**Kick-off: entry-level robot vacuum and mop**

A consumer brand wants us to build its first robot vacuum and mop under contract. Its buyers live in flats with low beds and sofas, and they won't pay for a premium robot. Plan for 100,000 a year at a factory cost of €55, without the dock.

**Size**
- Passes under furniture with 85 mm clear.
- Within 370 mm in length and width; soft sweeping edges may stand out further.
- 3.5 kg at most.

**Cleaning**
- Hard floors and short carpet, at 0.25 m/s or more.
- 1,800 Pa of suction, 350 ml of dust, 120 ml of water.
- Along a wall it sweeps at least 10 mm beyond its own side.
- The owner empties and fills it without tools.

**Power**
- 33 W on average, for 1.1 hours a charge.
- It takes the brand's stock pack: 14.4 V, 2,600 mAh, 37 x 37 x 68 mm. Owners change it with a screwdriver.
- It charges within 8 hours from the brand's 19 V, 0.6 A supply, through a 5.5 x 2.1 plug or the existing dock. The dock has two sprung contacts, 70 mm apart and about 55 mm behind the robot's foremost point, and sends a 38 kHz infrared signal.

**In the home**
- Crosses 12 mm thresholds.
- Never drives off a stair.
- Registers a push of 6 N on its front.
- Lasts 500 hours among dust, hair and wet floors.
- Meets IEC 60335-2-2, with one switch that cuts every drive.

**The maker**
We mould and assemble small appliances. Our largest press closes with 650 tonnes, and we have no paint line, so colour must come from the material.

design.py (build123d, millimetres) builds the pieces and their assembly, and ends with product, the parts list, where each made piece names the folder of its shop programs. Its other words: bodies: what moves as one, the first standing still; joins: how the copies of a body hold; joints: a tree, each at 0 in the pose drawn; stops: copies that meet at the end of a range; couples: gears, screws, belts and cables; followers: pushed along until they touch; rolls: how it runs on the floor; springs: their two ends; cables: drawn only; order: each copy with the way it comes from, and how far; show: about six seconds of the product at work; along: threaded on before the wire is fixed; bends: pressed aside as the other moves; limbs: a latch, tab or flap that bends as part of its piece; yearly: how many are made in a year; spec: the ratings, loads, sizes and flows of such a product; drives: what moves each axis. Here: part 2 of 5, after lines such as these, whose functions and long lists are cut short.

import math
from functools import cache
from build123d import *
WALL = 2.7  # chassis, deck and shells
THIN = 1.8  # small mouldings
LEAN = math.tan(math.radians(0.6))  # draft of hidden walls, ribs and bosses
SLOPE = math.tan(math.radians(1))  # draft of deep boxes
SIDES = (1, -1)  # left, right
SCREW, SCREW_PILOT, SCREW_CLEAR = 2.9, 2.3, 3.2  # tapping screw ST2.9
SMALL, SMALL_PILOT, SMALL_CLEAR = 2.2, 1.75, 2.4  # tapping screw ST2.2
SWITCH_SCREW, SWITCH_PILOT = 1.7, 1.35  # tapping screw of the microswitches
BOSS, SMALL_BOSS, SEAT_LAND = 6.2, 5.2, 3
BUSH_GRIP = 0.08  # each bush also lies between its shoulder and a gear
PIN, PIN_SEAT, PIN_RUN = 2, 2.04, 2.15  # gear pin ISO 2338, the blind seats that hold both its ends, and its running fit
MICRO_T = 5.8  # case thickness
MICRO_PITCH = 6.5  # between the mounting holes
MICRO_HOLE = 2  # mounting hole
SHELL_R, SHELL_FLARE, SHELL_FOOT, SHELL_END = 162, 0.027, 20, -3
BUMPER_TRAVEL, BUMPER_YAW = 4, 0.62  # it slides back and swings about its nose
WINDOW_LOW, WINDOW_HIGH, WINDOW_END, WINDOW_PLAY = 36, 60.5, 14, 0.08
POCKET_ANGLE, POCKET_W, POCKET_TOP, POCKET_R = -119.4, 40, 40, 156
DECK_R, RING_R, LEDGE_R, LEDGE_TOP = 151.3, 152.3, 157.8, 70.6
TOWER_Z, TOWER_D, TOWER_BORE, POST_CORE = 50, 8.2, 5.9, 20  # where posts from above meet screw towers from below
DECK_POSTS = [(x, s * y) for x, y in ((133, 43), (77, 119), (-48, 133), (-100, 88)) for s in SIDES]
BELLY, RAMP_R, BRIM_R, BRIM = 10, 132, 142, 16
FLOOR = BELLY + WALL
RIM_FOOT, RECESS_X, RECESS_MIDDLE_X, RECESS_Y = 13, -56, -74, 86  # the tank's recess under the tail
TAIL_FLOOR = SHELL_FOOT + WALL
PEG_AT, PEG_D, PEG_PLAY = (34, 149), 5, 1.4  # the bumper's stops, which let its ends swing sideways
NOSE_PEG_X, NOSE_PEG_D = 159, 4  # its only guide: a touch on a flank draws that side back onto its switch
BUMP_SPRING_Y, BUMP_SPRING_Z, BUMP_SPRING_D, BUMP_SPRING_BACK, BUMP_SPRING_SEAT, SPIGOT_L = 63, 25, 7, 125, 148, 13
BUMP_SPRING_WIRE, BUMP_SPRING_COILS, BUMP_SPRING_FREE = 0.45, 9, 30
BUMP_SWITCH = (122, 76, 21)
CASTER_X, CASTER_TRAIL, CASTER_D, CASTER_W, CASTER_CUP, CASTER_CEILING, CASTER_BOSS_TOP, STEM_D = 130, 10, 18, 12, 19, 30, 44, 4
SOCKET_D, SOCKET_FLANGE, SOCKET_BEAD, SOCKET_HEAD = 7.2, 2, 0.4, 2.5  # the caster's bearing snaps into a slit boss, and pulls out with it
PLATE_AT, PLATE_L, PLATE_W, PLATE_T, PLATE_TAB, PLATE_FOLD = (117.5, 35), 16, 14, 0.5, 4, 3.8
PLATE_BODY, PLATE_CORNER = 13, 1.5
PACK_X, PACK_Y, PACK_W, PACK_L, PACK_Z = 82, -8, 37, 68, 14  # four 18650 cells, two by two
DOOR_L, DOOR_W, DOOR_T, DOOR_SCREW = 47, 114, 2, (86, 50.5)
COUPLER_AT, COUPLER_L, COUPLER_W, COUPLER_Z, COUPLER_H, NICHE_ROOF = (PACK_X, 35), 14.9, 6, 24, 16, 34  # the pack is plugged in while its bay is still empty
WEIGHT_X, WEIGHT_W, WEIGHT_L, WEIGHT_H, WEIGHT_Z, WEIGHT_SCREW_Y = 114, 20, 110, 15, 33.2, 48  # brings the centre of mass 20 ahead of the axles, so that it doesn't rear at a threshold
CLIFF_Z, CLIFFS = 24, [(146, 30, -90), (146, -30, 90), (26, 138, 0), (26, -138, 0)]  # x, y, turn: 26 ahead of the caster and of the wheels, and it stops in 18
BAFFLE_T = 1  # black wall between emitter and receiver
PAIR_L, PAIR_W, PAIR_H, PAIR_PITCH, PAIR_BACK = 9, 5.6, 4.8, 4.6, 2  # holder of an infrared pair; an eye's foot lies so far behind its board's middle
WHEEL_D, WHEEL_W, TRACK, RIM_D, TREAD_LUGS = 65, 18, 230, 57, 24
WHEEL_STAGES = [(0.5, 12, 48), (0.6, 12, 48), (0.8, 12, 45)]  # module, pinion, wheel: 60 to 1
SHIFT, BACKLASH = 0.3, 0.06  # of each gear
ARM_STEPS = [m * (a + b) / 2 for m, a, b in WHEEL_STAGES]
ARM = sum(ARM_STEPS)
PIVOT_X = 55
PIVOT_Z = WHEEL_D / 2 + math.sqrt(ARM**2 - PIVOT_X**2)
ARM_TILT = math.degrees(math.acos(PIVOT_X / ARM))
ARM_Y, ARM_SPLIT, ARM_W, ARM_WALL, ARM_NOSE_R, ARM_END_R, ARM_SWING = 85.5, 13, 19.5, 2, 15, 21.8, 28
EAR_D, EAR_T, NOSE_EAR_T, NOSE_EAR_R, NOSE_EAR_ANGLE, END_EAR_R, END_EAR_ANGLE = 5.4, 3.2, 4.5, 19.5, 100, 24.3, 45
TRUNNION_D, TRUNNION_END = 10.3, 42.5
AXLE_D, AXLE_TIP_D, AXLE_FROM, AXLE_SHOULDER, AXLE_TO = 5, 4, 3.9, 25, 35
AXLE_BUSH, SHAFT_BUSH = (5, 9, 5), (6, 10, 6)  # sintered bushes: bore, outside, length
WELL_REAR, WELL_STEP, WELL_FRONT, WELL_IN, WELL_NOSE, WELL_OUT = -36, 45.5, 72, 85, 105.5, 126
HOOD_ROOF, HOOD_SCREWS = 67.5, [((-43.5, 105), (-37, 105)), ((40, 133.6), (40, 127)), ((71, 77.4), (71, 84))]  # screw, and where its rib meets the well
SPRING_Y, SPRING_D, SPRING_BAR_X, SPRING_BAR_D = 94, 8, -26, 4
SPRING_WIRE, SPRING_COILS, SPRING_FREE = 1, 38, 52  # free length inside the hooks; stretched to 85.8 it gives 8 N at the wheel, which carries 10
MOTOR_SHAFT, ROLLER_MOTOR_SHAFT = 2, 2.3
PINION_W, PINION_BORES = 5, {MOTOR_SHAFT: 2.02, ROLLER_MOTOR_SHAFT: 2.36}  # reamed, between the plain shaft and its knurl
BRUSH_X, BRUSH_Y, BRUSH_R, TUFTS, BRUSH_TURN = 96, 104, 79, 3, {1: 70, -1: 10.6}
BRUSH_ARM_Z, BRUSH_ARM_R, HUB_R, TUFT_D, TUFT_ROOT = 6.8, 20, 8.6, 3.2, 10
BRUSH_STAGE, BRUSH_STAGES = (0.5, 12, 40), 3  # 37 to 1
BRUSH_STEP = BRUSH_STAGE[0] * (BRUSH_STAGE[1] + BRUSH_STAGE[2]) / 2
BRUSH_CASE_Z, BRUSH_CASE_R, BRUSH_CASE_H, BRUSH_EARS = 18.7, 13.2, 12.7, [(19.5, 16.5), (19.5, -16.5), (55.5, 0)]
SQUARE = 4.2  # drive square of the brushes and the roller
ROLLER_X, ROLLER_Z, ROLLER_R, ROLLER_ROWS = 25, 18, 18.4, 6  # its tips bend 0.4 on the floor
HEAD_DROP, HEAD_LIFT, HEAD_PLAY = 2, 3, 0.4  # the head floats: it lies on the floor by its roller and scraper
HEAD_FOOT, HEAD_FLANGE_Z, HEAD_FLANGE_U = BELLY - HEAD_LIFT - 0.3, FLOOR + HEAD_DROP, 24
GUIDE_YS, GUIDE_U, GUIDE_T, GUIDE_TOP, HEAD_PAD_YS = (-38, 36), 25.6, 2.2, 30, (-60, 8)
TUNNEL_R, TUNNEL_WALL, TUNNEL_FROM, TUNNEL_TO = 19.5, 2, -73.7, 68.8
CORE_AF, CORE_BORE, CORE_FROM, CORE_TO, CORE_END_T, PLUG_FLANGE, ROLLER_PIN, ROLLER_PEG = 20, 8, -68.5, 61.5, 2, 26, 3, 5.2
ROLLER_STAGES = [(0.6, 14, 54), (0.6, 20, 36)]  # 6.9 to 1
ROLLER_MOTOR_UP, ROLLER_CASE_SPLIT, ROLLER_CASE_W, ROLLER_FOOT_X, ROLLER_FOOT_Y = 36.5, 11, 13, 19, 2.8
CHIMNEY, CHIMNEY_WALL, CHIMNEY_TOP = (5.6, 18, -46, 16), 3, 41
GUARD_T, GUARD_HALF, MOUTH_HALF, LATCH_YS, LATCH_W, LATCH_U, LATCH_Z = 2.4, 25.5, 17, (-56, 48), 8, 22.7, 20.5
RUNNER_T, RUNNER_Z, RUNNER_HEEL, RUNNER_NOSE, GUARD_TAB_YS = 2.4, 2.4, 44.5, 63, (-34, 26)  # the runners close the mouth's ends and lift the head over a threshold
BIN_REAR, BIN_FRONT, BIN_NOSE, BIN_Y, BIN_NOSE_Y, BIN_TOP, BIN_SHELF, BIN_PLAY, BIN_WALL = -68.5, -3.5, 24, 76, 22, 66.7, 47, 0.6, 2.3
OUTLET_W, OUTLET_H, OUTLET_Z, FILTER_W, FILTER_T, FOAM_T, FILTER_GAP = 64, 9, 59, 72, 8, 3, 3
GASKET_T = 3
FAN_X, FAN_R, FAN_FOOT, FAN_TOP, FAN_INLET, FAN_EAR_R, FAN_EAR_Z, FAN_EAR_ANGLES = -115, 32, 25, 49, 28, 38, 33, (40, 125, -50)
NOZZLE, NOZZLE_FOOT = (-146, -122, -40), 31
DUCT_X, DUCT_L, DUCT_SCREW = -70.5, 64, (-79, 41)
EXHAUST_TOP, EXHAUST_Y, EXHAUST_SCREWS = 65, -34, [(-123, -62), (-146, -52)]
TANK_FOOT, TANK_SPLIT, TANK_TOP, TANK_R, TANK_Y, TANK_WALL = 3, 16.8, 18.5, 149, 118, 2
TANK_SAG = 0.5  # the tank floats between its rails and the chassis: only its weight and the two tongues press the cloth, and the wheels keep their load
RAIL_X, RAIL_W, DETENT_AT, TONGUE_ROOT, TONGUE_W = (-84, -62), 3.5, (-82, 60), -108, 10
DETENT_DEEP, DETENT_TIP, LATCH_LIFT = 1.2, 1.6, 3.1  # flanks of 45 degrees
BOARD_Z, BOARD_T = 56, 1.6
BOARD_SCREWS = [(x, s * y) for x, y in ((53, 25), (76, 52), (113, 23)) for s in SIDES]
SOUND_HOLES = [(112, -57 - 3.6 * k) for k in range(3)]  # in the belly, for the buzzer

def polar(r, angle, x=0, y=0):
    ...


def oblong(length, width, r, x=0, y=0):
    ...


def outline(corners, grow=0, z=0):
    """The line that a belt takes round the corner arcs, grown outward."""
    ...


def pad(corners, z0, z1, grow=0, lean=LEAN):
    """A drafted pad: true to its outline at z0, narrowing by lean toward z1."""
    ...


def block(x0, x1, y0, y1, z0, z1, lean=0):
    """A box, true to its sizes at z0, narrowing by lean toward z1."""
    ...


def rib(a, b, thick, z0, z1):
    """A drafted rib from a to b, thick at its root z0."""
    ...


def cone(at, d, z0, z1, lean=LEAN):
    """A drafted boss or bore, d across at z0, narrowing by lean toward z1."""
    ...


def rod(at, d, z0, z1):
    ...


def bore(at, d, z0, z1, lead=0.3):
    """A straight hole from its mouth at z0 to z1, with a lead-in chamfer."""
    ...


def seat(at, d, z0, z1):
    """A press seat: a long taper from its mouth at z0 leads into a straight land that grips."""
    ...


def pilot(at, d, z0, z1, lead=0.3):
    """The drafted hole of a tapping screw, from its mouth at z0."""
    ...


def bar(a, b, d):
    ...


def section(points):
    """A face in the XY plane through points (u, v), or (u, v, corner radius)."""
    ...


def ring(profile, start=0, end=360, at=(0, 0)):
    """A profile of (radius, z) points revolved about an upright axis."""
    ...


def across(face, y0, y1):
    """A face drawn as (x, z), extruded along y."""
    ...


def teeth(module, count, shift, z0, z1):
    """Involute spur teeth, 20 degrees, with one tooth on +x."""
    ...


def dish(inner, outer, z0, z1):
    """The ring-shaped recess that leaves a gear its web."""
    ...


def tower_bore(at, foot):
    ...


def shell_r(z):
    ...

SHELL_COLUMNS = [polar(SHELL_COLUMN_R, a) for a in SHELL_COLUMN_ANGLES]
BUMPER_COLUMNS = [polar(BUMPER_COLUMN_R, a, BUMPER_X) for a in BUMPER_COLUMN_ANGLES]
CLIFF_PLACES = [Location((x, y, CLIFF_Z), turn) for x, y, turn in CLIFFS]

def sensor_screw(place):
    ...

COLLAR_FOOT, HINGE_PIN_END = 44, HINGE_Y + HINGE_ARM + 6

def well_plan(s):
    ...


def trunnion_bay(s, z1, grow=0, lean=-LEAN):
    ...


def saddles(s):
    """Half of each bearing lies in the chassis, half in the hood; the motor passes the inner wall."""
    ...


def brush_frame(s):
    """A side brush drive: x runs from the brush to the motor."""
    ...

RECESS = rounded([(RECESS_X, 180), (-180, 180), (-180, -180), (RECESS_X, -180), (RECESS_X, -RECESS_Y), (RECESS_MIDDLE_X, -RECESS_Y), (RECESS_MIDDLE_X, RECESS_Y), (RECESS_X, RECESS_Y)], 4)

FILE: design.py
PACK_PLAN, PACK_TOP = oblong(PACK_W + 1, PACK_L + 2, 3, PACK_X, PACK_Y), PACK_Z + PACK_W
NICHE_PLAN = oblong(PACK_W, 24, 3, PACK_X, COUPLER_AT[1] - 4)  # a finger fits at each end of the plug
DOOR_PLAN, DOOR_SCREWS = oblong(DOOR_L, DOOR_W, 5, PACK_X), [(DOOR_SCREW[0], s * DOOR_SCREW[1]) for s in SIDES]
BRUSH_SCREWS = [tuple((brush_frame(s) * Pos(*p)).position)[:2] for s in SIDES for p in BRUSH_EARS]
BRUSH_SEAT = BRUSH_CASE_Z + BRUSH_CASE_H - 2
FAN_SCREWS = [polar(FAN_EAR_R, a, FAN_X) for a in FAN_EAR_ANGLES]
DUCT_SCREWS = [(DUCT_SCREW[0], s * DUCT_SCREW[1]) for s in SIDES]
ROLLER_FEET = [(ROLLER_X + s * ROLLER_FOOT_X, TUNNEL_TO + ROLLER_FOOT_Y) for s in SIDES]
RUNNER_YS = (CORE_FROM - 2.7 - RUNNER_T / 2, CORE_TO + 2.7 + RUNNER_T / 2)
WEIGHT_SCREWS = [(WEIGHT_X, s * WEIGHT_SCREW_Y) for s in SIDES]
TALL_POSTS = ([((x, s * y), PIVOT_Z) for (x, y), _ in HOOD_SCREWS for s in SIDES] + [(p, BOARD_Z) for p in BOARD_SCREWS]
              + [(p, OUTLET_Z - 1) for p in DUCT_SCREWS] + [(p, EXHAUST_TOP - THIN) for p in EXHAUST_SCREWS] + [(p, WEIGHT_Z) for p in WEIGHT_SCREWS])
LENS = oblong(12, 8.5, 1.5)
TAIL_R, BRUSH_WELL = shell_r(TAIL_FLOOR) - WALL - 0.25, 14.4
CHASSIS_RIBS = [  # on each side: from, to, root, top
    (-74, 77.3, -9, 77.3, 2.4, COLLAR_FOOT), (-73.1, -1, -73.1, 78.4, 2.4, COLLAR_FOOT - 0.5),  # the bin's well
    (53, -1, 53, 25, 2.2, 40), (53, 25, 62, 25, 2, 39), (76, 44, 76, 52, 2, NICHE_ROOF + 1), (76, 52, 71, 77.4, 2, 39), (102, 23, 113, 23, 2, WEIGHT_Z), (BRUSH_X, 44, BRUSH_X, 47, 3.4, BRUSH_SEAT),  # ties between the posts
    (77, 119, 64, 119, 2, 38), (-48, 133, -38, 122, 2, 38), (-100, 88, -73.5, 77.5, 2, 39), (-100, 88, -119, 88, 2, 38), (-100, 88, -100, 107, 2, 37),
    (-74, 49, -113, 49, 1.8, 28), (-74, 71, -113, 71, 1.8, 30), (-55, 88, -100, 106.5, 1.8, 26),
]


def underside():
    """The room under the chassis: belly, ramp and brim, and the tank's recess."""
    return [ring([(0, 0), (170, 0), (170, BRIM), (BRIM_R, BRIM), (RAMP_R, BELLY), (0, BELLY)]), pad(RECESS, SHELL_FOOT, 0, 0, -LEAN)]


def rooms_below():
    """Wells, pockets and corings that open downward."""
    return [*(pad(well_plan(s), PIVOT_Z, 5, 0, -LEAN) for s in SIDES),
            pad(PACK_PLAN, PACK_TOP, 5, 0, -LEAN), pad(NICHE_PLAN, NICHE_ROOF, 5, 0, -LEAN), pad(DOOR_PLAN, BELLY + DOOR_T, 5, 0.25, 0),
            *(rod(p, 9.4, 5, BELLY + 4.6) for p in DOOR_SCREWS), *(pilot(p, SCREW_PILOT, BELLY + 4.6, BELLY + 13.5) for p in DOOR_SCREWS),
            cone((CASTER_X, 0), 2 * CASTER_CUP + 2, CASTER_CEILING, 5, -LEAN),
            *(tower_bore(p, 5)[0] for p in DECK_POSTS + SHELL_COLUMNS),
            *(cone(p, 3.2, top - 12, 5, -LEAN) for p, top in TALL_POSTS)]


def rail_windows():
    return [block(*RAIL_X, s * (TANK_Y + 0.6), s * (TANK_Y + RAIL_W + 0.4), TANK_SPLIT - TANK_SAG, TAIL_FLOOR + 1, -LEAN) for s in SIDES]


SWITCH_SCREW_AT = (MICRO_PITCH / 2, 0)
BUMP_SEATS = [Location((BUMP_SWITCH[0], s * BUMP_SWITCH[1], BUMP_SWITCH[2]), 90 * s) for s in SIDES]


def switch_bosses(place, high=3.5):
    """A microswitch lies on two bosses, with a pin in one of its holes and a screw in the other."""
    r = MICRO_HOLE / 2 - 0.05
    return [place * ring([(0, -high), (2.1, -high), (2, 0), (r, 0), (r - 0.03, 2.7), (r - 0.3, 3), (0, 3)], at=(-MICRO_PITCH / 2, 0)), place * cone(SWITCH_SCREW_AT, 4, 0, -high, -LEAN)]


def switch_pilot(place):
    return place * pilot(SWITCH_SCREW_AT, SWITCH_PILOT, 0, -5.3, 0.15)


def spigot(s):
    """A cross that grips the first coil of a bumper spring, and guides the rest."""
    r = BUMP_SPRING_D / 2 - BUMP_SPRING_WIRE + 0.03
    cross = block(-4, 4, -0.8, 0.8, -1, SPIGOT_L) + block(-0.8, 0.8, -4, 4, -1, SPIGOT_L)
    shape = ring([(0, -1), (r, -1), (r, 1.5), (r - 0.3, 3), (r - 0.4, SPIGOT_L - 1.5), (r - 1.4, SPIGOT_L), (0, SPIGOT_L)])
    return Plane((BUMP_SPRING_BACK, s * BUMP_SPRING_Y, BUMP_SPRING_Z), x_dir=(0, 1, 0), z_dir=(1, 0, 0)) * (cross & shape)


def spigot_window(s):
    return block(BUMP_SPRING_BACK - 0.1, BUMP_SPRING_BACK + SPIGOT_L + 0.3, s * (BUMP_SPRING_Y - 3.3), s * (BUMP_SPRING_Y + 3.3), BUMP_SPRING_Z, 5, -LEAN)


def cliff_pocket():
    """Holds a lens; a wall rises through the lens to the sensor's holder."""
    return pad(LENS, 5 - CLIFF_Z, -1, 0.05, -LEAN) - block(-BAFFLE_T / 2, BAFFLE_T / 2, -6, 6, -PAIR_H - 0.1, 4 - CLIFF_Z, -LEAN)


def caster_slits():
    return [Location((CASTER_X, 0, 0), a) * block(-7, 7, -0.7, 0.7, CASTER_CEILING + WALL + 0.3, CASTER_BOSS_TOP + 1, -LEAN) for a in (45, 135)]


def head_opening():
    """The head hangs through the floor, with its gearbox, the guard's latches and its runners; the end cap slides out beside the wheel's well."""
    half = TUNNEL_R + TUNNEL_WALL + HEAD_PLAY + 0.1
    plans = [(ROLLER_X - u, ROLLER_X + u, y0, y1) for u, y0, y1 in ((half, TUNNEL_FROM - CAP_T - ROLLER_PEG - 0.4, TUNNEL_TO + 2 * ROLLER_FOOT_Y + 1), (14.4, TUNNEL_TO, TUNNEL_TO + ROLLER_CASE_W + 0.3))]
    plans += [(ROLLER_X - LATCH_U - 3, ROLLER_X + LATCH_U + 3, y - LATCH_W / 2 - 0.6, y + LATCH_W / 2 + 0.6) for y in LATCH_YS]
    plans += [(ROLLER_X, RUNNER_NOSE + 0.7, y - RUNNER_T / 2 - 0.6, y + RUNNER_T / 2 + 0.6) for y in RUNNER_YS]
    return [block(*plan, BELLY, FLOOR) for plan in plans]


@cache
def make_chassis():
    foot = BELLY + 1
    with BuildPart() as floor:
        add(ring([(0, BELLY), (TAIL_R, BELLY), (TAIL_R, BRIM + WALL), (BRIM_R - 0.7, BRIM + WALL), (RAMP_R - 0.7, FLOOR), (0, FLOOR)]))
        add(block(TAIL_R - 3, NOSE_PEG_X + 3.5, -7, 7, BRIM, BRIM + WALL))
        add([block(SHELL_END, WINDOW_END, s * (DECK_R + 0.5), s * 170, 0, 30) for s in SIDES], mode=Mode.SUBTRACT)  # open behind the bumper's gaps
        add([pad([(x, y, 5.8), (x - BUMPER_TRAVEL, y, 5.8)], 0, 30, 0, 0) for x, y in BUMPER_COLUMNS], mode=Mode.SUBTRACT)
        add(pad(RECESS, TAIL_FLOOR, BELLY, WALL, -LEAN) & rod((0, 0), 2 * TAIL_R, 0, 30))
    with BuildPart() as rim:  # black under the white shell; it steps up over the tank
        add(ring([(TAIL_R - 1.3, RIM_FOOT), (shell_r(SHELL_FOOT) - 0.5, RIM_FOOT, 0.8), (shell_r(SHELL_FOOT) - 0.2, SHELL_FOOT), (TAIL_R - 1.5, SHELL_FOOT)], 90, 270))
        add(block(-200, SHELL_END, -200, 200, SHELL_FOOT, 0, LEAN), mode=Mode.INTERSECT)
        add([pad(RECESS, SHELL_FOOT - 1.5, 0, 0, -LEAN), block(-200, 0, -TANK_Y - 8, TANK_Y + 8, 0, 30)], mode=Mode.SUBTRACT)
    with BuildPart() as chassis:
        add(floor.part)
        for s in SIDES:  # wheel wells
            add([pad(well_plan(s), PIVOT_Z, foot, WALL, -LEAN), trunnion_bay(s, foot, WALL)])
            add([rib((x, s * y), (u, s * v), 3.8, foot, PIVOT_Z - 1) for (x, y), (u, v) in HOOD_SCREWS])
            add(trunnion_bay(s, BELLY, 0, LEAN) - floor.part, mode=Mode.SUBTRACT)
            add(saddles(s), mode=Mode.SUBTRACT)
        add([pad(PACK_PLAN, PACK_TOP + 2.2, foot, 2.2, -LEAN), pad(DOOR_PLAN, foot, BELLY + DOOR_T + WALL, WALL), *(cone(p, 13, foot, BELLY + 6.6) for p in DOOR_SCREWS), *(cone(p, BOSS, BELLY + 15.2, foot, -LEAN) for p in DOOR_SCREWS)])
        add(pad(NICHE_PLAN, NICHE_ROOF + 2, foot, 2, -LEAN))
        add([cone((CASTER_X, 0), 2 * CASTER_CUP + 2 + 2 * WALL, CASTER_CEILING + WALL, foot, -LEAN), cone((CASTER_X, 0), SOCKET_D + 3, CASTER_BOSS_TOP, CASTER_CEILING, -LEAN)])
        add([cone(p, TOWER_D, TOWER_Z, foot, -LEAN) for p in DECK_POSTS + SHELL_COLUMNS] + [cone(p, BOSS, top, foot, -LEAN) for p, top in TALL_POSTS])
        add([cone(p, SMALL_BOSS, BRUSH_SEAT, foot, -LEAN) for p in BRUSH_SCREWS] + [cone((BRUSH_X, s * BRUSH_Y), 19, BRUSH_CASE_Z, foot, -LEAN) for s in SIDES])
        add([ring([(0, foot), (3.5, foot), (3.3, FAN_EAR_Z - 2), (2.5, FAN_EAR_Z - 2), (2.43, FAN_EAR_Z + 3.3), (0, FAN_EAR_Z + 3.3)], at=p) for p in FAN_SCREWS])
        add(block(NOZZLE[0] - 0.1, NOZZLE[1] + 0.1, EXHAUST_Y - THIN, EXHAUST_Y, SHELL_FOOT + 1, NOZZLE_FOOT - 0.4, LEAN))  # closes the exhaust duct under the nozzle
        add([part for p in CLIFF_PLACES for part in (p * pad(LENS, -1, foot - CLIFF_Z, 2.1, -LEAN), cone(sensor_screw(p), SMALL_BOSS, CLIFF_Z, foot, -LEAN))])
        add([boss for p in BUMP_SEATS for boss in switch_bosses(p)])
        for s in SIDES:  # seats of the bumper's springs, posts of the switch carrier, guides of the head
            y, half = s * BUMP_SPRING_Y, BUMP_SPRING_D / 2 + 1
            add([block(BUMP_SPRING_BACK - 2.2, BUMP_SPRING_BACK, y - half, y + half, BUMP_SPRING_Z + half, foot, -LEAN), rib((BUMP_SPRING_BACK - 7, y), (BUMP_SPRING_BACK - 1, y), 1.8, foot, BUMP_SPRING_Z + 2)])
            add(spigot_window(s), mode=Mode.SUBTRACT)
            add(spigot(s))
            with Locations(Location((0, 0, 0), POCKET_ANGLE)):
                add(block(POCKET_R - 4, POCKET_R + 1.9, s * (POCKET_W / 2 + 0.5), s * (POCKET_W / 2 + 4.5), POCKET_TOP - 3, foot, -LEAN)
                    - block(POCKET_R - 2.05, POCKET_R + 0.05, 0, s * (POCKET_W / 2 + 2.6), TAIL_FLOOR, POCKET_TOP, -LEAN))
            for y in GUIDE_YS:
                groove = block(ROLLER_X, ROLLER_X + s * (GUIDE_U + HEAD_PLAY), y - GUIDE_T / 2 - HEAD_PLAY, y + GUIDE_T / 2 + HEAD_PLAY, FLOOR, 40, -LEAN)
                add(block(ROLLER_X + s * (HEAD_FLANGE_U + HEAD_PLAY), ROLLER_X + s * (GUIDE_U + 2.5), y - 3.6, y + 3.6, foot, GUIDE_TOP + HEAD_LIFT, LEAN) - groove)
            add([rib((x, s * y), (u, s * v), thick, foot, top) for x, y, u, v, thick, top in CHASSIS_RIBS])
        add(underside() + rooms_below(), mode=Mode.SUBTRACT)
        add(rim.part)
        add([block(RAIL_X[0] + 0.2, RAIL_X[1] - 0.2, s * (TANK_Y + 0.7), s * (TANK_Y + RAIL_W + 2.6), SHELL_FOOT, TANK_SPLIT - TANK_SAG - 2.1, LEAN) for s in SIDES])  # the tank's rails
        add(rail_windows() + [Pos(*COUPLER_AT) * block(-COUPLER_L / 2 - 0.1, COUPLER_L / 2 + 0.1, -COUPLER_W / 2 - 0.1, COUPLER_W / 2 + 0.1, NICHE_ROOF, NICHE_ROOF + 2)], mode=Mode.SUBTRACT)
        for s in SIDES:  # sprung tongues, whose pips hold the tank
            x, y = DETENT_AT[0], s * DETENT_AT[1]
            add(block(TONGUE_ROOT, x + 5.7, y - TONGUE_W / 2 - 1.5, y + TONGUE_W / 2 + 1.5, SHELL_FOOT, TAIL_FLOOR) - block(-150, x + 4.2, y - TONGUE_W / 2, y + TONGUE_W / 2, 0, 30), mode=Mode.SUBTRACT)
            add(cone((x, y), DETENT_TIP, TANK_TOP - DETENT_DEEP, SHELL_FOOT, -1))
        holes = head_opening() + [rod(p, SMALL_CLEAR, BELLY, BRIM + WALL) for p in SOUND_HOLES] + [switch_pilot(p) for p in BUMP_SEATS]
        holes += [tower_bore(p, 5)[1] for p in DECK_POSTS + SHELL_COLUMNS] + [pilot(p, SCREW_PILOT, top, top - 10) for p, top in TALL_POSTS]
        holes += [pilot(p, SMALL_PILOT, BRUSH_SEAT, BRUSH_SEAT - 12.5) for p in BRUSH_SCREWS] + [pilot(p, SMALL_PILOT, FAN_EAR_Z + 3.3, TAIL_FLOOR, 0.2) for p in FAN_SCREWS]
        holes += [cone((BRUSH_X, s * BRUSH_Y), BRUSH_WELL, BELLY - 5, BRUSH_CASE_Z, -LEAN) for s in SIDES] + [cone((CASTER_X, 0), SOCKET_D + 0.06, CASTER_BOSS_TOP, CASTER_CEILING, -LEAN)]
        holes += caster_slits() + [pad(oblong(20, NOSE_PEG_D + 0.5, NOSE_PEG_D / 2, NOSE_PEG_X - BUMPER_TRAVEL - NOSE_PEG_D / 2 + 9.9), BRIM, BRIM + WALL, 0, 0)]
        holes += [hole for p in CLIFF_PLACES for hole in (p * cliff_pocket(), pilot(sensor_screw(p), SMALL_PILOT, CLIFF_Z, CLIFF_Z - 6.4))]
        holes += [pad(oblong(PEG_D + BUMPER_TRAVEL + 0.1, PEG_D + 2 * PEG_PLAY, 2, PEG_AT[0] - BUMPER_TRAVEL / 2, s * PEG_AT[1]), BRIM, BRIM + WALL, 0, 0) for s in SIDES]
        holes += [block(PLATE_AT[0] + u * (PLATE_L / 2 - 2 * PLATE_T), PLATE_AT[0] + u * (PLATE_L / 2 + 0.2), s * PLATE_AT[1] - PLATE_TAB / 2 - 0.15, s * PLATE_AT[1] + PLATE_TAB / 2 + 0.15, BELLY, FLOOR) for s in SIDES for u in SIDES]
        add(holes, mode=Mode.SUBTRACT)
    return chassis.part


@cache
def make_battery_door():
    with BuildPart() as door:
        add(pad(DOOR_PLAN, BELLY, BELLY + DOOR_T, 0, 0))
        add([rod(p, 9, BELLY, BELLY + 4.6) for p in DOOR_SCREWS])
        add([rib((PACK_X + s * 16.7, PACK_Y - 31), (PACK_X + s * 16.7, PACK_Y + 31), 1.6, BELLY + DOOR_T, PACK_Z + 2.2) for s in SIDES])
        add([hole for p in DOOR_SCREWS for hole in (rod(p, 6.2, BELLY, BELLY + 2.8), rod(p, SCREW_CLEAR, BELLY, BELLY + 4.6))], mode=Mode.SUBTRACT)
    return door.part


@cache
def make_battery_pad():
    with BuildPart() as foam:
        with BuildSketch():
            RectangleRounded(20, PACK_L - 8, 2)
        extrude(amount=GASKET_T)
    return foam.part


WEIGHT_HOLES = [(p, SCREW_CLEAR) for p in WEIGHT_SCREWS] + [(p, 7.5) for p in BOARD_SCREWS if abs(p[0] - WEIGHT_X) < WEIGHT_W / 2]  # two of the board's posts pass through and locate it


@cache
def make_nose_weight():
    with BuildPart() as weight:
        with BuildSketch(Plane.XY.offset(WEIGHT_Z)), Locations((WEIGHT_X, 0)):
            Rectangle(WEIGHT_W, WEIGHT_L)
        extrude(amount=WEIGHT_H)
        add([bore(p, d, WEIGHT_Z, WEIGHT_Z + WEIGHT_H, 0.5) for p, d in WEIGHT_HOLES], mode=Mode.SUBTRACT)
    return weight.part


def tabbed_plate(end):
    """A plate with a tab at each end; `end` leads from the outer face of the tab round its tip."""
    out = PLATE_L / 2
    half = [(out, 0, 2 * PLATE_T), *end, (out - PLATE_T, PLATE_T, PLATE_T)]
    with BuildPart() as plate:
        with BuildSketch():
            RectangleRounded(PLATE_BODY, PLATE_W, PLATE_CORNER)
        extrude(amount=PLATE_T)
        add(across(section(half + [(-u, *rest) for u, *rest in reversed(half)]), -PLATE_TAB / 2, PLATE_TAB / 2))
    return plate.part


@cache
def make_charging_plate():
    """Its tabs pass the floor and are folded over it; the lead is soldered to one."""
    out, under = PLATE_L / 2, PLATE_T + WALL
    return tabbed_plate([(out, under + PLATE_T, 2 * PLATE_T), (out - PLATE_FOLD, under + PLATE_T), (out - PLATE_FOLD, under), (out - PLATE_T, under, PLATE_T)])


def lens_slot():
    """Parts the emitter's window from the receiver's."""
    return block(-BAFFLE_T / 2 - 0.1, BAFFLE_T / 2 + 0.1, -6, 6, -PAIR_H, -9, -LEAN)


@cache
def make_cliff_lens():
    with BuildPart() as lens:
        add(pad(LENS, -1, -7.8))
        add(pad(LENS, -1, 0, 1.2, 0))
        add([pad(LENS, 0, -6.7, -1.05), lens_slot()], mode=Mode.SUBTRACT)
    return lens.part


# ================================================================ caster
FORK_RIM, FORK_ROOF, STEM_HEAD, CASTER_PIN = 16.2, 21.5, 1.5, 3
FORK_TOP, SOCKET_TOP = CASTER_CEILING - SOCKET_FLANGE, CASTER_BOSS_TOP + SOCKET_HEAD

SKID_TOE, SKID_NOSE = (6.5 - CASTER_TRAIL, 6.5, 2.2), (14, 15.8, 2)  # the cheeks lead the roller up a 15 mm threshold


@cache
def make_caster_fork():
    r, cheek = CASTER_CUP, CASTER_W / 2 + 0.3
    with BuildPart() as fork:
        add(ring([(0, FORK_ROOF), (r - 2.2, FORK_ROOF), (r - 2, FORK_RIM), (r, FORK_RIM), (r - 0.2, FORK_ROOF + 2.2, 2), (4.6, FORK_ROOF + 2.2), (4.5, FORK_TOP - 0.8), (3.1, FORK_TOP), (0, FORK_TOP)]))  # a small thrust face, to swivel freely
        shape = Face(outline([(-CASTER_TRAIL, CASTER_D / 2, 3.8), SKID_TOE, SKID_NOSE, (SKID_NOSE[0] + 0.2, FORK_ROOF + 4, 2), (-CASTER_TRAIL + 3, FORK_ROOF + 4, 8)]))
        add([across(shape, s * (cheek - 1), s * (cheek + 4)) & block(-20, 20, s * cheek, s * (cheek + 2.7), FORK_ROOF + 1, 0, LEAN) for s in SIDES])
        add([bore((0, 0), STEM_D - 0.06, FORK_ROOF, FORK_TOP), bar((-CASTER_TRAIL, -10, CASTER_D / 2), (-CASTER_TRAIL, 10, CASTER_D / 2), CASTER_PIN)], mode=Mode.SUBTRACT)
    return fork.part


@cache
def make_caster_roller():
    r, half, hole = CASTER_D / 2, CASTER_W / 2, CASTER_PIN / 2 + 0.1
    with BuildPart() as roller:
        with BuildSketch(Plane.XZ):
            with BuildLine():
                ThreePointArc((r - 1.5, -half), (r, 0), (r - 1.5, half))
                Polyline((r - 1.5, half), (hole, half), (hole, -half), (r - 1.5, -half))
            make_face()
        revolve()
        add([dish(3.4, r - 3, s * half, s * 1) for s in SIDES], mode=Mode.SUBTRACT)
    return roller.part


STEM_GROOVE, STEM_TOP, CLIP_GROOVE, CLIP_GROOVE_W = SOCKET_TOP + 0.15, SOCKET_TOP + 2.4, 3.2, 0.65  # for a DIN 6799 3.2 clip
STEM_PROFILE = [(0, FORK_ROOF - STEM_HEAD), (3, FORK_ROOF - STEM_HEAD), (3.3, FORK_ROOF - STEM_HEAD + 0.3), (3.3, FORK_ROOF), (STEM_D / 2, FORK_ROOF),
                (STEM_D / 2, STEM_GROOVE), (CLIP_GROOVE / 2, STEM_GROOVE), (CLIP_GROOVE / 2, STEM_GROOVE + CLIP_GROOVE_W), (STEM_D / 2, STEM_GROOVE + CLIP_GROOVE_W),
                (STEM_D / 2, STEM_TOP - 0.3), (STEM_D / 2 - 0.3, STEM_TOP), (0, STEM_TOP)]


@cache
def make_caster_socket():
    """The stem's bearing, along x from its thrust face. Its bead spreads the chassis's slit boss, and lets go at a pull of about 25 N."""
    r, hole, neck, length = SOCKET_D / 2, STEM_D / 2 + 0.06, CASTER_BOSS_TOP - FORK_TOP, SOCKET_TOP - FORK_TOP
    profile = [(hole + 0.3, 0), (6, 0), (6, SOCKET_FLANGE), (r + LEAN * (neck - SOCKET_FLANGE), SOCKET_FLANGE), (r, neck), (r + SOCKET_BEAD, neck + 0.5), (r + SOCKET_BEAD, neck + 0.9), (r - 0.3, length), (hole, length), (hole, 0.3)]
    with BuildPart() as socket:
        with BuildSketch():
            Polygon(*((h, u) for u, h in profile), align=None)
        revolve(axis=Axis.X)
    return socket.part


@cache
def make_caster_stem():
    with BuildPart() as stem:  # knurled in the fork
        add(ring(STEM_PROFILE))
    return stem.part


# ================================================================ wheel drives; x runs from the pivot to the axle, z outward
ARM_PLAN = [(0, 0, ARM_NOSE_R), (ARM, 0, ARM_END_R)]
GEAR_PINS = [(ARM_STEPS[0], 0), (ARM_STEPS[0] + ARM_STEPS[1], 0)]
AXLE_AT = (ARM, 0)
ARM_EARS = [(polar(NOSE_EAR_R, s * NOSE_EAR_ANGLE), polar(ARM_NOSE_R - 1, s * NOSE_EAR_ANGLE)) for s in SIDES] + [(polar(END_EAR_R, s * END_EAR_ANGLE, ARM), polar(ARM_END_R - 1, s * END_EAR_ANGLE, ARM)) for s in SIDES]
ARM_NECK, THRUST_BOSS, PIN_END_PLAY = ARM_Y + ARM_SPLIT - SPRING_Y + SPRING_WIRE / 2, 0.2, 0.2
FIRST_PIN, SECOND_PIN = (0.9, 16), (1.2, 20)  # foot and length
MOTOR_SCREW = 8.5  # 24.4 mm can motors: two M2, 17 apart
FIRST_Z, SECOND_Z, THIRD_Z, ARM_CEILING = 2.6, 6.6, 11.1, ARM_W - ARM_WALL  # the three gear levels
LUG_X, LUG_Z = polar(NOSE_EAR_R, 180 + ARM_TILT - NOSE_EAR_ANGLE, PIVOT_X, PIVOT_Z)
COVER_EARS = (NOSE_EAR_T, NOSE_EAR_T, EAR_T, EAR_T)
DROPPED_LUG_X = polar(NOSE_EAR_R, 180 + ARM_TILT - NOSE_EAR_ANGLE + ARM_SWING, PIVOT_X)[0]
LIFT_PRESSED = 7.3  # the cover's ear meets the lever after 18 of the wheel's 25 mm, and has pressed it to this height at full drop
LIFT_SWITCH = (DROPPED_LUG_X - EAR_D / 2 - LIFT_PRESSED, 115.7, 59.6)
LIFT_SEATS = {s: Plane((LIFT_SWITCH[0], s * LIFT_SWITCH[1], LIFT_SWITCH[2] + MICRO_T / 2), x_dir=(0, s, 0), z_dir=(0, 0, -1)).location for s in SIDES}


def arm_frame(s):
    return Plane((PIVOT_X, s * ARM_Y, PIVOT_Z), x_dir=(-PIVOT_X, 0, WHEEL_D / 2 - PIVOT_Z), z_dir=(0, s, 0)).location


@cache
def make_arm_case():
    bush = THIRD_Z - 2.3
    with BuildPart() as case:
        add(pad(ARM_PLAN, ARM_SPLIT, 0))
        add([cone(p, EAR_D, ARM_SPLIT, 0) for p, _ in ARM_EARS])
        add([rib(p, q, 3, ARM_SPLIT - ARM_NECK * (k < 2), 0) for k, (p, q) in enumerate(ARM_EARS)])  # the nose ears keep a neck for the spring's hook
        add(pad(ARM_PLAN, ARM_SPLIT, ARM_WALL, -ARM_WALL), mode=Mode.SUBTRACT)
        add([rod(GEAR_PINS[0], 5, ARM_WALL, FIRST_Z - 0.3), cone(GEAR_PINS[1], 5.6, ARM_WALL, SECOND_Z - 0.3), cone(AXLE_AT, 13.2, ARM_WALL, bush)])
        add([bore(GEAR_PINS[0], PIN_SEAT, FIRST_Z - 0.3, FIRST_PIN[0], 0.15), bore(GEAR_PINS[1], PIN_SEAT, SECOND_Z - 0.3, SECOND_PIN[0])], mode=Mode.SUBTRACT)
        add([seat(AXLE_AT, AXLE_BUSH[1] - BUSH_GRIP, bush, bush - AXLE_BUSH[2]), cone(AXLE_AT, 6, bush, ARM_WALL)], mode=Mode.SUBTRACT)
        add([bore((0, 0), 6.5, 0, ARM_WALL)] + [rod((0, s * MOTOR_SCREW), 2.2, 0, ARM_WALL) for s in SIDES], mode=Mode.SUBTRACT)
        add([pilot(p, SMALL_PILOT, ARM_SPLIT, 1.5) for p, _ in ARM_EARS], mode=Mode.SUBTRACT)
    return case.part


@cache
def make_arm_cover():
    boss_end = ARM_CEILING + AXLE_BUSH[2] + 1.8
    with BuildPart() as cover:
        add(pad(ARM_PLAN, ARM_SPLIT, ARM_W))
        add([part for (p, q), t in zip(ARM_EARS, COVER_EARS) for part in (cone(p, EAR_D, ARM_SPLIT, ARM_SPLIT + t), pad([(*p, EAR_D / 2 - 0.1), (*q, 4.2)], ARM_SPLIT, ARM_SPLIT + t))])
        add([cone((0, 0), TRUNNION_D, ARM_W, TRUNNION_END, LEAN * 0.9), cone(AXLE_AT, 13.2, ARM_W, boss_end), cone(GEAR_PINS[1], 5, ARM_W, sum(SECOND_PIN) + 1.3)])
        add(pad(ARM_PLAN, ARM_SPLIT, ARM_CEILING, -ARM_WALL), mode=Mode.SUBTRACT)
        add(cone(GEAR_PINS[0], 5.6, ARM_CEILING, THIRD_Z))
        add([bore(p, PIN_SEAT, z, sum(pin) + PIN_END_PLAY) for p, z, pin in zip(GEAR_PINS, (THIRD_Z, ARM_CEILING), (FIRST_PIN, SECOND_PIN))], mode=Mode.SUBTRACT)
        add([seat(AXLE_AT, AXLE_BUSH[1] - BUSH_GRIP, ARM_CEILING, ARM_CEILING + AXLE_BUSH[2]), cone(AXLE_AT, AXLE_D + 0.7, ARM_CEILING, boss_end)], mode=Mode.SUBTRACT)
        add([cone((0, 0), TRUNNION_D - 4, ARM_CEILING, TRUNNION_END - 2)] + [cone(p, SMALL_CLEAR, ARM_SPLIT, ARM_W, -LEAN) for p, _ in ARM_EARS], mode=Mode.SUBTRACT)
    return cover.part


def pinion(module, count, shaft):
    """It is pressed on the shaft's knurl while an anvil holds the shaft's rear end."""
    with BuildPart() as gear:
        add(teeth(module, count, SHIFT, 0, PINION_W))
        add(bore((0, 0), PINION_BORES[shaft], 0, PINION_W, 0.2), mode=Mode.SUBTRACT)
    return gear.part


@cache
def make_pinion():
    return pinion(*WHEEL_STAGES[0][:2], MOTOR_SHAFT)


def cluster(wheel_stage, pinion_stage, wide, length, web=0.7):
    """A wheel and the next stage's pinion in one piece; the wheel's face lies on z = 0, with a thrust boss under it."""
    module, _, count = wheel_stage
    with BuildPart() as gear:
        add(teeth(module, count, -SHIFT, 0, wide))
        hub, rim = pinion_stage[0] * (pinion_stage[1] / 2 + 1.5), module * (count / 2 - 4.2)
        add([dish(hub, rim, 0, web), dish(hub, rim, wide, wide - web)], mode=Mode.SUBTRACT)
        add([teeth(*pinion_stage[:2], SHIFT, wide, length), rod((0, 0), 4.4, -THRUST_BOSS, 0)])
        add(bore((0, 0), PIN_RUN, length, -THRUST_BOSS, 0.2), mode=Mode.SUBTRACT)
    return gear.part


@cache
def make_first_gear():
    return cluster(WHEEL_STAGES[0], WHEEL_STAGES[1], 3.5, THIRD_Z - FIRST_Z - 0.15)


@cache
def make_second_gear():
    return cluster(WHEEL_STAGES[1], WHEEL_STAGES[2], 4, ARM_CEILING - SECOND_Z - 0.15, 0.9)


@cache
def make_axle_gear():
    module, _, count = WHEEL_STAGES[2]
    wide, low, high = 6, -2.15, 6.25
    with BuildPart() as gear:
        add(teeth(module, count, -SHIFT, 0, wide))
        add([dish(4.6, module * (count / 2 - 4.2), z, wide / 2 + d) for z, d in ((0, -1.2), (wide, 1.2))], mode=Mode.SUBTRACT)
        add(rod((0, 0), 8.4, low, high))
        add(bore((0, 0), AXLE_D - 0.1, high, low), mode=Mode.SUBTRACT)
    return gear.part


AXLE_R = AXLE_D / 2 - 0.02
AXLE_PROFILE = [(0, AXLE_FROM), (AXLE_R - 0.3, AXLE_FROM), (AXLE_R, AXLE_FROM + 0.3), (AXLE_R, AXLE_SHOULDER - 1),
                (AXLE_TIP_D / 2, AXLE_SHOULDER), (AXLE_TIP_D / 2, AXLE_TO - 0.4), (AXLE_TIP_D / 2 - 0.3, AXLE_TO), (0, AXLE_TO)]


@cache
def make_axle():
    with BuildPart() as axle:  # knurled under the gear and in the wheel
        add(ring(AXLE_PROFILE))
    return axle.part


WHEEL_FROM = TRACK / 2 - WHEEL_W / 2 - ARM_Y


@cache
def make_wheel():
    r, mid, hub = RIM_D / 2, WHEEL_W / 2, AXLE_SHOULDER - WHEEL_FROM
    with BuildPart() as wheel:  # a ridge round the rim keys the tyre
        half = [(r - 2.3, 1.1), (r - 2.1, mid), (r - 0.15, mid), (r, 1.5), (r + 0.8, 1)]
        add(ring([(0, hub), (4.4, hub), (4.5, mid - 1.1), *((u, mid - v) for u, v in half), *((u, mid + v) for u, v in reversed(half)), (4.5, mid + 1.1), (4.3, WHEEL_W - 1, 1), (0, WHEEL_W - 1)]))
        add([rib(polar(4, a), polar(r - 1.5, a), 1.6, mid + 1, WHEEL_W - 2.5) for a in range(0, 360, 60)])
        add(bore((0, 0), AXLE_TIP_D - 0.06, hub, AXLE_TO - WHEEL_FROM), mode=Mode.SUBTRACT)
    return wheel.part


@cache
def make_tyre():
    r, mid, out = RIM_D / 2, WHEEL_W / 2, WHEEL_D / 2
    with BuildPart() as tyre:
        half = [(r + 0.8, 1), (r, 1.5), (r - 0.15, mid), (out - 0.9, mid), (out - 0.1, mid - 0.8)]
        add(ring([*((u, mid - v) for u, v in half), (out, mid), *((u, mid + v) for u, v in reversed(half))]))
        add([Location((0, 0, 0), (k + row / 2) * 360 / TREAD_LUGS) * block(out - 1.5, out + 1, -1.3, 1.3, mid, mid + way * (mid + 1), -LEAN)
             for k in range(TREAD_LUGS) for row, way in enumerate(SIDES)], mode=Mode.SUBTRACT)
    return tyre.part


SPRING_SLOT, TROUGH_X, TROUGH_FLOOR = (SPRING_Y - 5, SPRING_Y + 5), (-30, 12), PIVOT_Z + 2


def hood_notch(s):
    """The lift switch's lead leaves here."""
    return block(WELL_STEP - 2, WELL_STEP + 4, s * 116.5, s * 121.5, HOOD_ROOF - 5, HOOD_ROOF + 3, -SLOPE)


def wheel_hood(s):
    stop = WHEEL_D / 2 + ARM_END_R - 0.05
    with BuildPart() as hood:
        add([pad(well_plan(s), PIVOT_Z, HOOD_ROOF + 2, WALL - 0.2), trunnion_bay(s, PIVOT_Z + 9.5, WALL - 0.2, LEAN)])
        add([part for (x, y), (u, v) in HOOD_SCREWS for part in (cone((x, s * y), 7, PIVOT_Z, PIVOT_Z + EAR_T), rib((x, s * y), (u, s * v), 6, PIVOT_Z, PIVOT_Z + EAR_T))])
        add([pad(well_plan(s), PIVOT_Z, HOOD_ROOF), trunnion_bay(s, PIVOT_Z + 7.5, 0, LEAN)] + saddles(s), mode=Mode.SUBTRACT)
        add([block(WELL_REAR - 0.5, 0, s * y, s * (y + way * 2), HOOD_ROOF, stop, LEAN) for y, way in zip(SPRING_SLOT, (-1, 1))])  # the arm's upper stop
        add([block(SPRING_BAR_X - 5, LUG_X + 2, s * SPRING_SLOT[0], s * SPRING_SLOT[1], HOOD_ROOF, HOOD_ROOF + 2), hood_notch(s)], mode=Mode.SUBTRACT)
        add(bar((SPRING_BAR_X, s * (SPRING_SLOT[0] - 1), LUG_Z), (SPRING_BAR_X, s * (SPRING_SLOT[1] + 1), LUG_Z), SPRING_BAR_D))
        add(switch_bosses(LIFT_SEATS[s], HOOD_ROOF + 0.5 - LIFT_SWITCH[2] - MICRO_T / 2))
        add([rod((x, s * y), SCREW_CLEAR, PIVOT_Z, PIVOT_Z + EAR_T) for (x, y), _ in HOOD_SCREWS] + [switch_pilot(LIFT_SEATS[s])], mode=Mode.SUBTRACT)
    return hood.part


@cache
def make_left_hood():
    return wheel_hood(1)


@cache
def make_right_hood():
    with BuildPart() as hood:
        add(mirror(make_left_hood(), about=Plane.XZ, mode=Mode.PRIVATE))
        lip = -BIN_Y - BIN_PLAY - 2.1  # a trough holds the leads to the tail clear of the bin's well as the deck comes down
        add([block(*TROUGH_X, lip, -WELL_IN + 1, PIVOT_Z, TROUGH_FLOOR), block(*TROUGH_X, lip, lip - 1.2, TROUGH_FLOOR, TROUGH_FLOOR + 11, LEAN)])
    return hood.part


SPRING_FROM, SPRING_TO = SPRING_BAR_X + SPRING_BAR_D / 2, LUG_X - EAR_D / 2
SPRING_WRAP = SPRING_BAR_D + EAR_D  # the hooks reach round the bar and the ear by so much more; the spring is drawn between them


def coil(outer, wire, length):
    with BuildPart() as spring:
        with BuildSketch():
            Circle(outer / 2)
            Circle(outer / 2 - wire, mode=Mode.SUBTRACT)
        extrude(amount=length)
    return spring.part


@cache
def make_wheel_spring():
    return coil(SPRING_D, SPRING_WIRE, SPRING_TO - SPRING_FROM)


@cache
def make_bumper_spring():
    return coil(BUMP_SPRING_D, BUMP_SPRING_WIRE, BUMP_SPRING_SEAT - BUMP_SPRING_BACK)


# ================================================================ side brush drives
BRUSH_MOTOR_AT = (BRUSH_STAGES * BRUSH_STEP, 0)
BRUSH_PLAN = [(0, 0, BRUSH_CASE_R), (*BRUSH_MOTOR_AT, BRUSH_CASE_R)]
BRUSH_PINS, BRUSH_GEAR_TOPS, BRUSH_GEAR_L = [(BRUSH_STEP, 0), (2 * BRUSH_STEP, 0)], (8.9, 12.3), 6.6
BUSH_TOP = 2  # of the output bush, in the side brush's and the roller's case
GEAR_PIN_L, BRUSH_PIN_FOOT, IDLER_PIN_FOOT = 14, -0.6, -2.1


def ear_root(p):
    return (p[0], math.copysign(BRUSH_CASE_R - 1, p[1])) if p[1] else (BRUSH_MOTOR_AT[0] + BRUSH_CASE_R - 1, 0)


@cache
def make_brush_case():
    rests = [top - BRUSH_GEAR_L - 0.1 for top in BRUSH_GEAR_TOPS]
    with BuildPart() as case:
        add([pad(BRUSH_PLAN, BRUSH_CASE_H, 0), cone((0, 0), 14.2, 0, -5.2)])
        add([part for p in BRUSH_EARS for part in (rod(p, 5.6, BRUSH_CASE_H - 2, BRUSH_CASE_H), rib(p, ear_root(p), 5, BRUSH_CASE_H, BRUSH_CASE_H - 2))])
        add(pad(BRUSH_PLAN, BRUSH_CASE_H, THIN, -THIN), mode=Mode.SUBTRACT)
        add([boss for p, z in zip(BRUSH_PINS, rests) for boss in (cone(p, 4.6, THIN, z), cone(p, 4.6, 0, BRUSH_PIN_FOOT - 1))])
        add([bore(p, PIN_SEAT, z, BRUSH_PIN_FOOT) for p, z in zip(BRUSH_PINS, rests)], mode=Mode.SUBTRACT)
        add([seat((0, 0), SHAFT_BUSH[1] - BUSH_GRIP, THIN, BUSH_TOP - SHAFT_BUSH[2]), cone((0, 0), 7, 0, -5.2, SLOPE)], mode=Mode.SUBTRACT)
        add([rod(p, SMALL_CLEAR, 0, BRUSH_CASE_H) for p in BRUSH_EARS], mode=Mode.SUBTRACT)
    return case.part


@cache
def make_brush_cover():
    z0, z1 = BRUSH_CASE_H, BRUSH_CASE_H + THIN
    with BuildPart() as cover:
        add(pad(BRUSH_PLAN, z0, z1, 0, 0))
        add([part for p in BRUSH_EARS for part in (rod(p, 5.6, z0, z1), rib(p, ear_root(p), 5, z0, z1))])
        add([cone((0, 0), 3.6, z0, 5.7), cone(BRUSH_PINS[0], 4.4, z0, BRUSH_GEAR_TOPS[0] + 0.3)])  # keep the gears down
        add([bore(p, PIN_SEAT, min(top + 0.3, z0), BRUSH_PIN_FOOT + GEAR_PIN_L + PIN_END_PLAY, 0.2) for p, top in zip(BRUSH_PINS, (BRUSH_GEAR_TOPS[0], z0))], mode=Mode.SUBTRACT)
        add([bore(BRUSH_MOTOR_AT, 6.1, z1, z0)] + [rod((BRUSH_MOTOR_AT[0], s * MOTOR_SCREW), 2.2, z0, z1) for s in SIDES], mode=Mode.SUBTRACT)
        add([rod(p, SMALL_CLEAR, z0, z1) for p in BRUSH_EARS], mode=Mode.SUBTRACT)
    return cover.part


@cache
def make_brush_gear():
    return cluster(BRUSH_STAGE, BRUSH_STAGE, 3, BRUSH_GEAR_L, 0.5)


def output_gear(stage, top, journal_end, square_end):
    """A wheel on its own shaft, which ends in the drive square with its lead-in."""
    module, _, count = stage
    with BuildPart() as gear:
        add(teeth(module, count, -SHIFT, BUSH_TOP + 0.3, top))
        add(dish(4.3, module * (count / 2 - 4), top, top - 1), mode=Mode.SUBTRACT)
        add([rod((0, 0), 8.4, BUSH_TOP + 0.05, BUSH_TOP + 0.3), cone((0, 0), SHAFT_BUSH[0] - 0.12, BUSH_TOP + 0.05, journal_end, LEAN * 0.9)])
        corner = SHAFT_BUSH[0] / 2 - 0.2
        add(block(-SQUARE / 2, SQUARE / 2, -SQUARE / 2, SQUARE / 2, journal_end, square_end, LEAN) & ring([(0, journal_end), (corner, journal_end), (corner, square_end + 1.1), (corner - 1, square_end), (0, square_end)]))
        add(pilot((0, 0), SMALL_PILOT, square_end, top, 0.2), mode=Mode.SUBTRACT)
    return gear.part


@cache
def make_brush_shaft():
    return output_gear(BRUSH_STAGE, 5.5, -5.3, BRUSH_ARM_Z + 0.8 - BRUSH_CASE_Z)


@cache
def make_dust_washer():
    with BuildPart() as washer:
        with BuildSketch():
            Circle(6)
            Circle(2.9, mode=Mode.SUBTRACT)
        extrude(amount=0.5)
    return washer.part


# ================================================================ roller; its drive has x rearward, y up, z to the left
ROLLER_FRAME = Plane((ROLLER_X, TUNNEL_TO, ROLLER_Z), x_dir=(-1, 0, 0), z_dir=(0, 1, 0)).location
ROLLER_STEPS = [m * (a + b) / 2 for m, a, b in ROLLER_STAGES]
ROLLER_MOTOR_AT, ROLLER_MOTOR_SCREW, ROLLER_SCREW_SEAT = (0, ROLLER_MOTOR_UP), 8, 2.4  # 385 motor: two M2.5, 16 apart, 3 deep at most
ROLLER_MOTOR_SCREWS = [(s * ROLLER_MOTOR_SCREW, ROLLER_MOTOR_UP) for s in SIDES]
IDLER_AT = polar(ROLLER_STEPS[1], 90 - math.degrees(math.acos((ROLLER_STEPS[1] ** 2 + ROLLER_MOTOR_UP**2 - ROLLER_STEPS[0] ** 2) / (2 * ROLLER_STEPS[1] * ROLLER_MOTOR_UP))))
ROLLER_PLAN = [(0, 0, 13.6), (*IDLER_AT, 19.2), (*ROLLER_MOTOR_AT, 13.6), (IDLER_AT[0] - 0.4, IDLER_AT[1], 19.2)]
ROLLER_EARS = [((18.4, 37.4), (14, 36)), ((-13.7, 47.1), (-10.3, 44.4)), ((-18.1, 6.5), (-13.6, 7))]
ROLLER_GEAR_TOP, ROLLER_EAR_Z, ROLLER_SOLE = 10.5, 9, -6.3


def foot_pilots():
    return [Plane((s * ROLLER_FOOT_X, ROLLER_SOLE, ROLLER_FOOT_Y), z_dir=(0, 1, 0)) * cone((0, 0), SMALL_PILOT, -1, 7.6) for s in SIDES]


@cache
def make_roller_case():
    split, sole = ROLLER_CASE_SPLIT, ROLLER_SOLE
    with BuildPart() as case:
        add([pad(ROLLER_PLAN, split, 0), cone((0, 0), 14, 0, -5.1)])
        add([part for p, q in ROLLER_EARS for part in (cone(p, SMALL_BOSS, ROLLER_EAR_Z, 0), rib(p, q, 2.6, ROLLER_EAR_Z, 0))])
        for s in SIDES:  # feet
            add([block(s * (ROLLER_FOOT_X - 2.7), s * (ROLLER_FOOT_X + 2.7), sole, sole + 8.5, 2 * ROLLER_FOOT_Y, 0, LEAN), block(s * 12, s * ROLLER_FOOT_X, sole + 4, sole + 6.4, 2 * ROLLER_FOOT_Y, 0, LEAN)])
        add(pad(ROLLER_PLAN, split, 2, -THIN, SLOPE), mode=Mode.SUBTRACT)
        add([cone(IDLER_AT, 5, 0, IDLER_PIN_FOOT - 1.2)] + [rod(p, 5.4, 2, ROLLER_SCREW_SEAT) for p in ROLLER_MOTOR_SCREWS])
        add([bore(IDLER_AT, PIN_SEAT, 2, IDLER_PIN_FOOT), seat((0, 0), SHAFT_BUSH[1] - BUSH_GRIP, 2, BUSH_TOP - SHAFT_BUSH[2]), cone((0, 0), 7, 0, -5.1, SLOPE)], mode=Mode.SUBTRACT)
        add([bore(ROLLER_MOTOR_AT, 10.1, 0, 2)] + [rod(p, 2.8, 0, ROLLER_SCREW_SEAT) for p in ROLLER_MOTOR_SCREWS], mode=Mode.SUBTRACT)
        add([pilot(p, SMALL_PILOT, ROLLER_EAR_Z, 0) for p, _ in ROLLER_EARS], mode=Mode.SUBTRACT)
        add(foot_pilots(), mode=Mode.SUBTRACT)
    return case.part


@cache
def make_roller_cover():
    z0, z1 = ROLLER_CASE_SPLIT, ROLLER_CASE_W
    with BuildPart() as cover:
        add([pad(ROLLER_PLAN, z0, z1, 0, 0)] + [pad([(*p, 3.5), (*q, 3.5)], z1, ROLLER_EAR_Z) for p, q in ROLLER_EARS])
        add(pad(ROLLER_PLAN, z0, 0, 0.1, 0), mode=Mode.SUBTRACT)
        add([bore(IDLER_AT, PIN_SEAT, z0, IDLER_PIN_FOOT + GEAR_PIN_L + PIN_END_PLAY, 0.2), rod(ROLLER_MOTOR_AT, ROLLER_MOTOR_SHAFT + 0.7, z0, z1)], mode=Mode.SUBTRACT)
        add([hole for p, _ in ROLLER_EARS for hole in (rod(p, SMALL_CLEAR, 0, z1), rod(p, 4.6, z0, z1))], mode=Mode.SUBTRACT)
        add(cone((0, -3), 3.4, z0, 6.7))  # keeps the output gear in
    return cover.part


@cache
def make_roller_pinion():
    return pinion(*ROLLER_STAGES[0][:2], ROLLER_MOTOR_SHAFT)


@cache
def make_roller_gear():
    return cluster(*ROLLER_STAGES, 3.5, ROLLER_GEAR_TOP - 2.15)


@cache
def make_roller_shaft():
    return output_gear(ROLLER_STAGES[1], 6.5, -5.2, -5.2 - ROLLER_PEG)


def arch(r, y0, y1):
    return across(Face(outline([(ROLLER_X, ROLLER_Z, r), (ROLLER_X, ROLLER_Z - 30, r + 0.6)])), y0, y1)


def chimney(grow, z0, z1, lean=0):
    x0, x1, y0, y1 = CHIMNEY
    return pad(oblong(x1 - x0, y1 - y0, 2, (x0 + x1) / 2, (y0 + y1) / 2), z0, z1, grow, lean)


SHELF_TOP, SHELF_T, END_SLOT = ROLLER_Z + ROLLER_SOLE, 2.4, 7.3


def tunnel():
    """Open at the idle end. The drive end has a wall, with a slot for the gearbox's bosses that its face covers."""
    room = block(-10, 60, -90, TUNNEL_TO - TUNNEL_WALL, HEAD_FOOT - 1, 50, LEAN) + block(ROLLER_X - END_SLOT - 0.2, ROLLER_X + END_SLOT + 0.2, 0, 90, HEAD_FOOT - 1, 50, LEAN)
    return arch(TUNNEL_R, -90, 90) & room


@cache
def make_roller_housing():
    z, side = HEAD_FLANGE_Z, TUNNEL_R + TUNNEL_WALL + 0.06
    with BuildPart() as housing:
        add(arch(TUNNEL_R + TUNNEL_WALL, TUNNEL_FROM, TUNNEL_TO))
        add(block(ROLLER_X - HEAD_FLANGE_U, ROLLER_X + HEAD_FLANGE_U, TUNNEL_FROM, TUNNEL_TO, z, z + 2))  # lands on the chassis when the robot is lifted
        add(block(-10, 60, TUNNEL_FROM, TUNNEL_TO, z, 50, LEAN), mode=Mode.INTERSECT)
        add([block(ROLLER_X + s * (LATCH_U - 0.1), ROLLER_X + s * 30, y - LATCH_W / 2 - 0.5, y + LATCH_W / 2 + 0.5, z, z + 3) for s in SIDES for y in LATCH_YS], mode=Mode.SUBTRACT)
        add([block(ROLLER_X - LATCH_U, ROLLER_X + LATCH_U, y - LATCH_W / 2 - 1, y + LATCH_W / 2 + 1, z, LATCH_Z, LEAN) for y in LATCH_YS])  # the guard's latches catch on these
        add(block(ROLLER_X - side, ROLLER_X + side, TUNNEL_FROM, TUNNEL_TO, z, HEAD_FOOT, LEAN))
        add(chimney(CHIMNEY_WALL - 0.3, CHIMNEY_TOP, z, -LEAN))
        add([block(ROLLER_X - GUIDE_U, ROLLER_X + GUIDE_U, y - GUIDE_T / 2, y + GUIDE_T / 2, z, GUIDE_TOP, LEAN) for y in GUIDE_YS])
        add([block(ROLLER_X - 1.5, ROLLER_X + 4, y - 1, y + 1, ROLLER_Z + TUNNEL_R + 1, COLLAR_FOOT - HEAD_LIFT) for y in HEAD_PAD_YS])  # stop under the deck
        add([block(ROLLER_X + s * 14, ROLLER_X + s * (side - 0.1), TUNNEL_TO - 1, TUNNEL_TO + 2 * ROLLER_FOOT_Y + 0.4, SHELF_TOP, SHELF_TOP - SHELF_T) for s in SIDES])  # carry the gearbox
        add([tunnel(), chimney(0, CHIMNEY_TOP, 5, -LEAN)] + [rod(p, SMALL_CLEAR, HEAD_FOOT, z) for p in ROLLER_FEET], mode=Mode.SUBTRACT)
    return housing.part


def hexagon(af):
    return [polar(af / math.sqrt(3), 30 + 60 * k) for k in range(6)]


def turned_points(points, angle):
    return [(round(x, 4), round(y, 4)) for x, y in (polar(math.hypot(u, v), math.degrees(math.atan2(v, u)) + angle) for u, v in points)]


SLOT_FLOOR, SLOT_ROOF, SLOT_W, SLOT_NECK = 6.2, 8.4, 4.2, 2.2
CORE_SLOT = [(CORE_AF / 2, -SLOT_NECK / 2), (SLOT_ROOF, -SLOT_NECK / 2), (SLOT_ROOF, -SLOT_W / 2), (SLOT_FLOOR, -SLOT_W / 2)]
CORE_SECTION = [p for k in range(ROLLER_ROWS) for p in turned_points(CORE_SLOT + [(u, -v) for u, v in reversed(CORE_SLOT)] + hexagon(CORE_AF)[:1], 360 / ROLLER_ROWS * k)]
CORE_L = CORE_TO - CORE_FROM
STRIP_FOOT = [(SLOT_FLOOR + 0.05, SLOT_W / 2 - 0.1), (SLOT_ROOF - 0.05, SLOT_W / 2 - 0.1), (SLOT_ROOF - 0.05, SLOT_NECK / 2 - 0.1), (CORE_AF / 2, SLOT_NECK / 2 - 0.1)]


def strip_section(tip):
    half = STRIP_FOOT + [(ROLLER_R, tip / 2)]
    return [(u, -v) for u, v in half] + half[::-1]


BLADE_SECTION = strip_section(1.2)


@cache
def make_roller_core():
    with BuildPart() as core:
        with BuildSketch():
            Polygon(*CORE_SECTION, align=None)
            Polygon(*hexagon(CORE_BORE), align=None, mode=Mode.SUBTRACT)
        extrude(amount=CORE_L)
    return core.part
